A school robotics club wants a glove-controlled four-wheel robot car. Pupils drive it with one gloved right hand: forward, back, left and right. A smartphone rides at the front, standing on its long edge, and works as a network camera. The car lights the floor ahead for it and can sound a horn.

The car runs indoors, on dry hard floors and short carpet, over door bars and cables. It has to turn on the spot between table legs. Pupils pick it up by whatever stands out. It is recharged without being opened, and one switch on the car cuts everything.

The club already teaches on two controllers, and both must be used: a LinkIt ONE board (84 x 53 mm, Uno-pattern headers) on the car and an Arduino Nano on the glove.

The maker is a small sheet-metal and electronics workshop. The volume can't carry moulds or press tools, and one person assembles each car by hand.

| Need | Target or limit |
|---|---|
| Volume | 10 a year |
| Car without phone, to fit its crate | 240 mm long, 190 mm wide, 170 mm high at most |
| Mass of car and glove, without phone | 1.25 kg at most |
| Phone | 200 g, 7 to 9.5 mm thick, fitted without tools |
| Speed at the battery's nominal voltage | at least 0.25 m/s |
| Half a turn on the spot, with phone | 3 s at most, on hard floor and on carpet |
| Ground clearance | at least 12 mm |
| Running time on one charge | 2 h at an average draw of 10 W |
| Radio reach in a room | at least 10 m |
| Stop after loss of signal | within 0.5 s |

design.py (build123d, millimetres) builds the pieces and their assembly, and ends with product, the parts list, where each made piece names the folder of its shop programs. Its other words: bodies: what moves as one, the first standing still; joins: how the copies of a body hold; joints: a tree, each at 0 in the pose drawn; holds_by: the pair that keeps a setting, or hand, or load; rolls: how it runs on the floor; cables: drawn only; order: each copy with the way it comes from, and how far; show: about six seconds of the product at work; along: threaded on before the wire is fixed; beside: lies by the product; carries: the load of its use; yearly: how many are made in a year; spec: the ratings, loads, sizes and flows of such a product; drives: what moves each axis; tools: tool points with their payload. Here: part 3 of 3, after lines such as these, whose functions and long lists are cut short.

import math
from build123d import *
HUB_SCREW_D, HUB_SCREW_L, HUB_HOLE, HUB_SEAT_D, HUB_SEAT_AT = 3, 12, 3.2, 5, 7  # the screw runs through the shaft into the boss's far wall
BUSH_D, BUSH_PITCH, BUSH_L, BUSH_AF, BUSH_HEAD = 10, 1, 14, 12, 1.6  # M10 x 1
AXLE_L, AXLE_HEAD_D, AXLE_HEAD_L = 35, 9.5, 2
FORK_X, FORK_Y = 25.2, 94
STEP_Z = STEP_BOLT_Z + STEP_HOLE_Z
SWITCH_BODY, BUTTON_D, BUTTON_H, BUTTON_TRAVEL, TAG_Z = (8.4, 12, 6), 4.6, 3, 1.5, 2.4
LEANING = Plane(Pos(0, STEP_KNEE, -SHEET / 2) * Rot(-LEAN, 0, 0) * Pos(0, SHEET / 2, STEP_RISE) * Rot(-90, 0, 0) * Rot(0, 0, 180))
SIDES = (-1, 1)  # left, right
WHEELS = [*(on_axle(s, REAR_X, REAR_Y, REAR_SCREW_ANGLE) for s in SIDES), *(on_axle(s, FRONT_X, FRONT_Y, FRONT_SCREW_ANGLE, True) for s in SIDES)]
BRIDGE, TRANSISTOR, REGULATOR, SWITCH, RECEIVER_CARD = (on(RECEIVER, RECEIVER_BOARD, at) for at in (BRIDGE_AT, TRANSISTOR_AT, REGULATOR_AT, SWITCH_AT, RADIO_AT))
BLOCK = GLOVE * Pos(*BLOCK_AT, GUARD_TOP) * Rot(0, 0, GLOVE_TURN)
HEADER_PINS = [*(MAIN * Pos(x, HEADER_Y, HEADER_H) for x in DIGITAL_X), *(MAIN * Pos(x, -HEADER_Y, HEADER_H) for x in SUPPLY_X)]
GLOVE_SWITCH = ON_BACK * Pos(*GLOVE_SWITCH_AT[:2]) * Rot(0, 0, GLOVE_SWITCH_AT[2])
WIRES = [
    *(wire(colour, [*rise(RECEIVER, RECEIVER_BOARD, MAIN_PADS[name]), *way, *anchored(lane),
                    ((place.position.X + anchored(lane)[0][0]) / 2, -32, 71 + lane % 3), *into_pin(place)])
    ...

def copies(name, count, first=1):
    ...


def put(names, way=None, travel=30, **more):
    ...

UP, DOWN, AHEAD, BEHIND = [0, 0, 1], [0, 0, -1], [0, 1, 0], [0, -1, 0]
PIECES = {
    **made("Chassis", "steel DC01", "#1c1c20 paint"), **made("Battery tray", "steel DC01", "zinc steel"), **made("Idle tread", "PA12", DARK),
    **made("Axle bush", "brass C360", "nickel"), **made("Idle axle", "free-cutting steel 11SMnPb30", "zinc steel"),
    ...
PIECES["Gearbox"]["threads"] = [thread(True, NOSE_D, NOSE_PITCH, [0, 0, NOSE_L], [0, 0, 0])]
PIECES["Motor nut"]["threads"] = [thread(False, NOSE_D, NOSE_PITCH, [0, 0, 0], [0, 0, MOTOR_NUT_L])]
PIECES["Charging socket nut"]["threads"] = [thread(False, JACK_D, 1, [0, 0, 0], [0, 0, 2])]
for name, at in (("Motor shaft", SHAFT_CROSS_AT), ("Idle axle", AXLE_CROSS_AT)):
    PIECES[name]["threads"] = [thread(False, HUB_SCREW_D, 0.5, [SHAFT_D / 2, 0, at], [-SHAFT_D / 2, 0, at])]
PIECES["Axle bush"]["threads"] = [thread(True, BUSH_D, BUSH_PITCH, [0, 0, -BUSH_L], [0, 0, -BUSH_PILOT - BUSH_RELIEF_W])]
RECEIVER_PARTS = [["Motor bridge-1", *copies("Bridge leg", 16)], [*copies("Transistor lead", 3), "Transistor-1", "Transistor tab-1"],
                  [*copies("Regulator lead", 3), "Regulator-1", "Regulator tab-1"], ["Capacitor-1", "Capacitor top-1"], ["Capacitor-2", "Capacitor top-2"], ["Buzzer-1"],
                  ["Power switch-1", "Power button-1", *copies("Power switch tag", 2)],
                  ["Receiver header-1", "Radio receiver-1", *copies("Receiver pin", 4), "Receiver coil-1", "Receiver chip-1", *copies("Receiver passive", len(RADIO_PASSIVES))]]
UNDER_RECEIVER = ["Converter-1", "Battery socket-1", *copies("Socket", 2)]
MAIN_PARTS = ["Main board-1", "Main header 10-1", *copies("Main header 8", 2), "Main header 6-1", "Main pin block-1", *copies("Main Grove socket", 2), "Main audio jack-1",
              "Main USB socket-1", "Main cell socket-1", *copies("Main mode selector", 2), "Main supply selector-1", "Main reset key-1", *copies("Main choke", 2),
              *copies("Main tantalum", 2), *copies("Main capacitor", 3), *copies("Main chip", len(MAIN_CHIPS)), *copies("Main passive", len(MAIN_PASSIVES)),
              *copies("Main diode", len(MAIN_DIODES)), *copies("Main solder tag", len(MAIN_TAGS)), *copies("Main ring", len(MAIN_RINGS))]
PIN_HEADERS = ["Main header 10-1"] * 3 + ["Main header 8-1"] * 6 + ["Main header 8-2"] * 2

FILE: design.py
SENDER_PARTS = [[*copies("Nano socket", 2), "Nano-1", "Nano USB socket-1", "Nano chip-1", "Nano reset key-1", "Nano pin block-1", *copies("Nano passive", 8)],
                ["Transmitter header-1", "Radio transmitter-1", *copies("Transmitter pin", 3), "Transmitter resonator-1", "Transmitter coil-1"], ["Radio switch-1"]]
GLOVE_SWITCH_PARTS = ["Glove switch-1", "Glove button-1", *copies("Glove switch tag", 2)]
GLOVE_AS_SOLD = ["Glove palm-1", "Glove gusset-1", "Glove back-1", "Cuff-1", "Vent binding-1", "Vent lining-1", "Loop pad-1", "Hook tape-1", "Cuff strap-1", "Thumb patch-1",
                 "Tip patch-1", "Knuckle guard-1", "Wrist guard-1", *copies("Finger guard", 4)]
BATTERY_TAPES, GLOVE_BEADS = ["Battery loop tape-1", "Battery hook tape-1"], [*copies("Spot glue", 5, 2), *copies("Tip glue", 6)]
GLOVE_PARTS = [*GLOVE_AS_SOLD, *copies("Contact", 5), *GLOVE_BEADS, "Glove board-1", *copies("Corner glue", 4, 5), *copies("Resistor", 4),
               *(c for part in SENDER_PARTS for c in part), *GLOVE_SWITCH_PARTS, *BATTERY_TAPES, "Glove battery-1", "Battery snap-1"]
WHEEL_NAMES = ["left rear wheel", "right rear wheel", "left front wheel", "right front wheel"]
WHEEL_SHAFTS = [*copies("Motor shaft", 2), *copies("Idle axle", 2)]
TREADS = [*copies("Tyre", 2), *copies("Idle tread", 2)]


def fork_steps(k):
    square = LEANING.z_dir
    return [put(f"Step bracket-{k}"), put(f"Short strip-{k}", AHEAD), put(f"Strip screw-{k}", list(square)), put(f"Fork nut-{k + 6}", list(-square)),
            put(f"Long strip-{k}", AHEAD), put(f"Fork screw-{k + 2}", BEHIND), put(f"Fork nut-{k + 4}", AHEAD),
            put(f"Foot angle-{k}", BEHIND), put(f"Fork screw-{k}", BEHIND), put(f"Fork nut-{k + 2}", AHEAD)]


def wheel_steps(k, side):
    rim, tread, way = f"Rim-{k}", TREADS[k - 1], [side, 0, 0]
    fitting = [put([rim, tread], way, 40)] if k < 3 else [{"group": f"wheel {k}", "steps": [put(rim), put(tread, way)]}, put(f"@wheel {k}", way, 40)]
    return [*fitting, put(f"Hub screw-{k}", list(Plane(WHEELS[k - 1]).x_dir), HUB_SCREW_L + 1)]


product = {
    "name": "Glove-controlled four-wheel robot car",
    "yearly": 10,
    "pieces": PIECES,
    "bodies": {"frame": ["Chassis-1"], **{name: [f"Rim-{k}", TREADS[k - 1], f"Hub screw-{k}", WHEEL_SHAFTS[k - 1]] for k, name in enumerate(WHEEL_NAMES, 1)},
               "power button": ["Power button-1"], "glove button": ["Glove button-1"]},

    "joins": [
        *([c, "Battery tray-1", "press"] for c in copies("Clinch nut", 2)),
        *([f"Thermal switch-{k}", f"Motor-{k}", "glue"] for k in (1, 2)),  # heat-proof silicone
        ["Battery strap-1", "Battery-1", "tie"], ["Battery strap-1", "Battery tray-1", "tie"],  # closed by hook and loop
        *([f"Idle tread-{k}", f"Rim-{k + 2}", how] for k in (1, 2) for how in ("glue", "snap")),
        *([c, "Receiver board-1", "solder"] for c in (*(part[0] for part in RECEIVER_PARTS), *UNDER_RECEIVER)),
        *([c, other, "glue"] for c in (*copies("Board strip", 2), *copies("Corner glue", 4)) for other in ("Receiver board-1", "Chassis-1")),
        *([c, "Chassis-1", "glue"] for c in (*copies("Anchor glue", 2), "Spot glue-1")),
        *([c, "Lamp board-1", "solder"] for c in copies("Front lamp", 6)),
        *([c, other, "glue"] for c in copies("Edge glue", 4) for other in ("Lamp board-1", "Chassis-1")), ["Lamp board-1", "Chassis-1", "glue"],
        *([f"Tail glue-{k}", other, "glue"] for k in (1, 2) for other in (f"Tail lamp-{k}", "Chassis-1")),
        *([c, "Main board-1", "solder"] for c in MAIN_PARTS[1:]),
        *([f"Wire pin-{k}", socket_strip, "press"] for k, socket_strip in enumerate(PIN_HEADERS, 1)),  # gripped by the header's spring contacts
        *([c, "Nano-1", "solder"] for c in SENDER_PARTS[0] if c != "Nano-1"),
        *([c, other, "glue"] for c in copies("Board pad", 2) for other in ("Main board-1", "Chassis-1")),  # double-sided foam tape
        *([c, "Glove palm-1", "glue"] for c in (*copies("Contact", 5), *copies("Tip glue", 5))),  # stiff pads that the fingers press together; they need no spring
        *([f"Spot glue-{k + 1}", f"Finger guard-{k}", "glue"] for k in range(1, 5)),
        *([c, "Glove back-1", "glue"] for c in ("Spot glue-6", "Tip glue-6", "Glove switch-1", "Battery loop tape-1")),
        *([c, "Glove board-1", "solder"] for c in (*(part[0] for part in SENDER_PARTS), *copies("Resistor", 4))),
        *([c, other, "glue"] for c, guard in zip(copies("Corner glue", 4, 5), ["Wrist guard-1"] * 2 + ["Knuckle guard-1"] * 2) for other in ("Glove board-1", guard)),
        ["Battery hook tape-1", "Glove battery-1", "glue"],  # a spent block peels off the loop tape, and the next gets a new patch of hooks
        ["Battery snap-1", "Glove battery-1", "press"],  # two press studs
    ],
    "joints": [*({"name": name, "type": "hinge", "on": "frame", "moves": name, "at": list(place.position), "axis": [1, 0, 0]} for name, place in zip(WHEEL_NAMES, WHEELS)),
               *({"name": f"{name.lower()} button", "type": "slide", "on": "frame", "moves": f"{name.lower()} button", "at": list(place.position), "axis": DOWN,
                  "range": [0, BUTTON_TRAVEL], "holds_by": [f"{name} button-1", f"{name} switch-1"]} for name, place in (("Power", SWITCH), ("Glove", GLOVE_SWITCH)))],
    # The bridge leaves the 12 V motors about 10 V running and 8.6 V stalled: 83 rpm, 0.3 m/s. In a turn the rubber tyres drag the hard front treads sideways.
    "drives": [{"joint": WHEEL_NAMES[k - 1], "by": [f"Gearbox-{k}", f"Motor shaft-{k}"], "rated": 0.15, "peak": 0.31, "speed": 500} for k in (1, 2)],
    "rolls": {"along": AHEAD, "wheels": [list(pair) for pair in zip(WHEEL_NAMES, TREADS)]},
    "tools": [{"on": "Step bracket-1", "at": [0, FORK_Y - 4, STEP_Z + 36], "payload_kg": 0.2}],  # a phone, on its long edge
    "carries": [{"on": copies("Step bracket", 2), "newtons": 2}],
    "beside": GLOVE_PARTS,
    # Car, battery rail 11.1 V (12.6 V full), 0.9 A at rated torque, 1.5 A with both motors stalled: pack with its 3 A fuse > three-pole XH plug > power switch, which is also the stop button.
    #   Left and right motor: a half of the SN754410 (1 A, 2 A peak) > a 0.5 A resettable fuse beside the bridge > a two-pole XH plug > a red and black pair under the deck, one of them through the thermal switch on the can.
    #   Eight Schottky diodes (1N5819WS, 40 V 1 A) under the board clamp the bridge's four outputs to the battery rail and to ground.
    #   Six front lamps in three strings, 45 mA, and two tail lamps in series, 10 mA: the TIP122 > a blue and a black wire to each end of the car.
    #   The pack stays in the car: a 12.6 V 1 A charger plugs into the socket at the rear > red and black charging lead > the pack's balancing protection board.
    # Car, 5 V rail, 0.25 A: the step-down converter, 6.5 V > the LM1117, which loses 0.4 W > radio receiver, bridge logic, and the blue and black wires to the main board's 5 V and ground pins.
    #   Nine signal wires to pins D2 to D10: four directions, two enables, horn, light, and radio data divided down to 3.3 V. No brakes or encoders.
    # Glove, 9 V, 40 mA: block > red wire > white switch > lilac wire > Nano, black return. The Nano's 5 V feeds the transmitter through the slide switch,
    #   and the thumb's contact through 1 k and the green wire; the white, grey, violet and blue wires bring the four finger contacts to pins D2 to D5.
    "cables": WIRES,
    # Tray screws and fork nuts are set with thread locker; the motor nuts are tightened to 1.5 N m with a pin spanner.
    # The motors' leads are soldered on and sleeved before the motors go in.
    # The hub screws are cross pins in ABS bosses: they are only seated, at 0.1 N m, and locked by an acrylic coat made for plastics, dry before they go in.
    "order": [
        put("Chassis-1"),
        *(step for k, s in enumerate(SIDES, 1) for step in (
            put(f"Axle bush-{k}", [s, 0, 0]), put(f"Bush nut-{k}", [-s, 0, 0], BUSH_L + 2), put(f"Idle axle-{k}", path=[[-s * (AXLE_L + 2), 0, 0], [0, 0, -40]]),
            {"group": f"drive {k}", "steps": [put([f"Gearbox-{k}", f"Motor-{k}", f"Motor shaft-{k}"]), put(f"Thermal switch-{k}", AHEAD)]},
            put(f"@drive {k}", path=[[-s * 0.5, 0, 0], [0, 0, -45]]), put(f"Motor nut-{k}", [s, 0, 0], 40))),
        *(step for k in (1, 2) for step in ({"group": f"fork {k}", "steps": fork_steps(k)}, put(f"@fork {k}", UP), put(f"Fork nut-{k}", BEHIND), put(f"Foot angle-{k + 2}", DOWN), put(f"Deck screw-{k}", DOWN, 50))),
        *(step for k, s in enumerate(SIDES * 2, 1) for step in wheel_steps(k, s)),
        {"group": "receiver", "steps": [put("Receiver board-1"), *(put(part, UP) for part in RECEIVER_PARTS), put(UNDER_RECEIVER, DOWN)]},
        put(copies("Board strip", 2), UP), put("@receiver", UP), put(copies("Corner glue", 4), in_place="poured"),
        put(copies("Board pad", 2), UP), put(MAIN_PARTS, UP), *(put(c, UP) for c in copies("Wire pin", len(HEADER_PINS))),
        {"group": "lamps", "steps": [put("Lamp board-1"), put(copies("Front lamp", 6), AHEAD)]}, put("@lamps", AHEAD), put(copies("Deck screw", 2, 3), AHEAD), put(copies("Fork nut", 2, 9), BEHIND), put(copies("Edge glue", 4), in_place="poured"),
        put(copies("Tail glue", 2), in_place="poured"), put(copies("Tail lamp", 2), BEHIND),
        {"group": "battery", "steps": [put("Battery tray-1"), put(copies("Clinch nut", 2), UP, 45), put("Charging socket-1", BEHIND), put("Charging socket nut-1", AHEAD),
                                       put("Battery-1", UP, 45), put("Battery strap-1", in_place="threaded")]},
        put("@battery", BEHIND), put(copies("Tray screw", 2), DOWN),
        put(["Battery plug-1", *copies("Plug", 2)], DOWN, 50), put([*copies("Anchor glue", 2), "Spot glue-1"], in_place="poured"),
        {"group": "glove", "steps": [
            put(GLOVE_AS_SOLD), put(copies("Contact", 5), DOWN),
            {"group": "sender", "steps": [put("Glove board-1"), put(copies("Resistor", 4), UP), *(put(part, UP) for part in SENDER_PARTS)]},
            put("@sender", UP), put(copies("Corner glue", 4, 5), in_place="poured"),
            put(GLOVE_SWITCH_PARTS, UP), put(BATTERY_TAPES, UP), put("Glove battery-1", UP), put("Battery snap-1", list(-Plane(BLOCK).y_dir)), put(GLOVE_BEADS, in_place="poured")]},
        put("@glove", [-1, 0, 0], 60),
    ],
    "show": [{"move": {"power button": BUTTON_TRAVEL, "glove button": BUTTON_TRAVEL}, "seconds": 0.4},
             {"move": {"power button": 0, "glove button": 0}, "light": True, "seconds": 0.4},
             {"move": {"roll": 260}, "seconds": 1.6}, {"move": {"roll": -120}, "seconds": 2.2}, {"move": {"roll": 0}, "seconds": 1.4}],
    "spec": {"grams": 1180, "volts": 11.1, "watts": 10, "run_hours": 2},  # the mass is an estimate: about 1.07 kg of car, and the glove
}
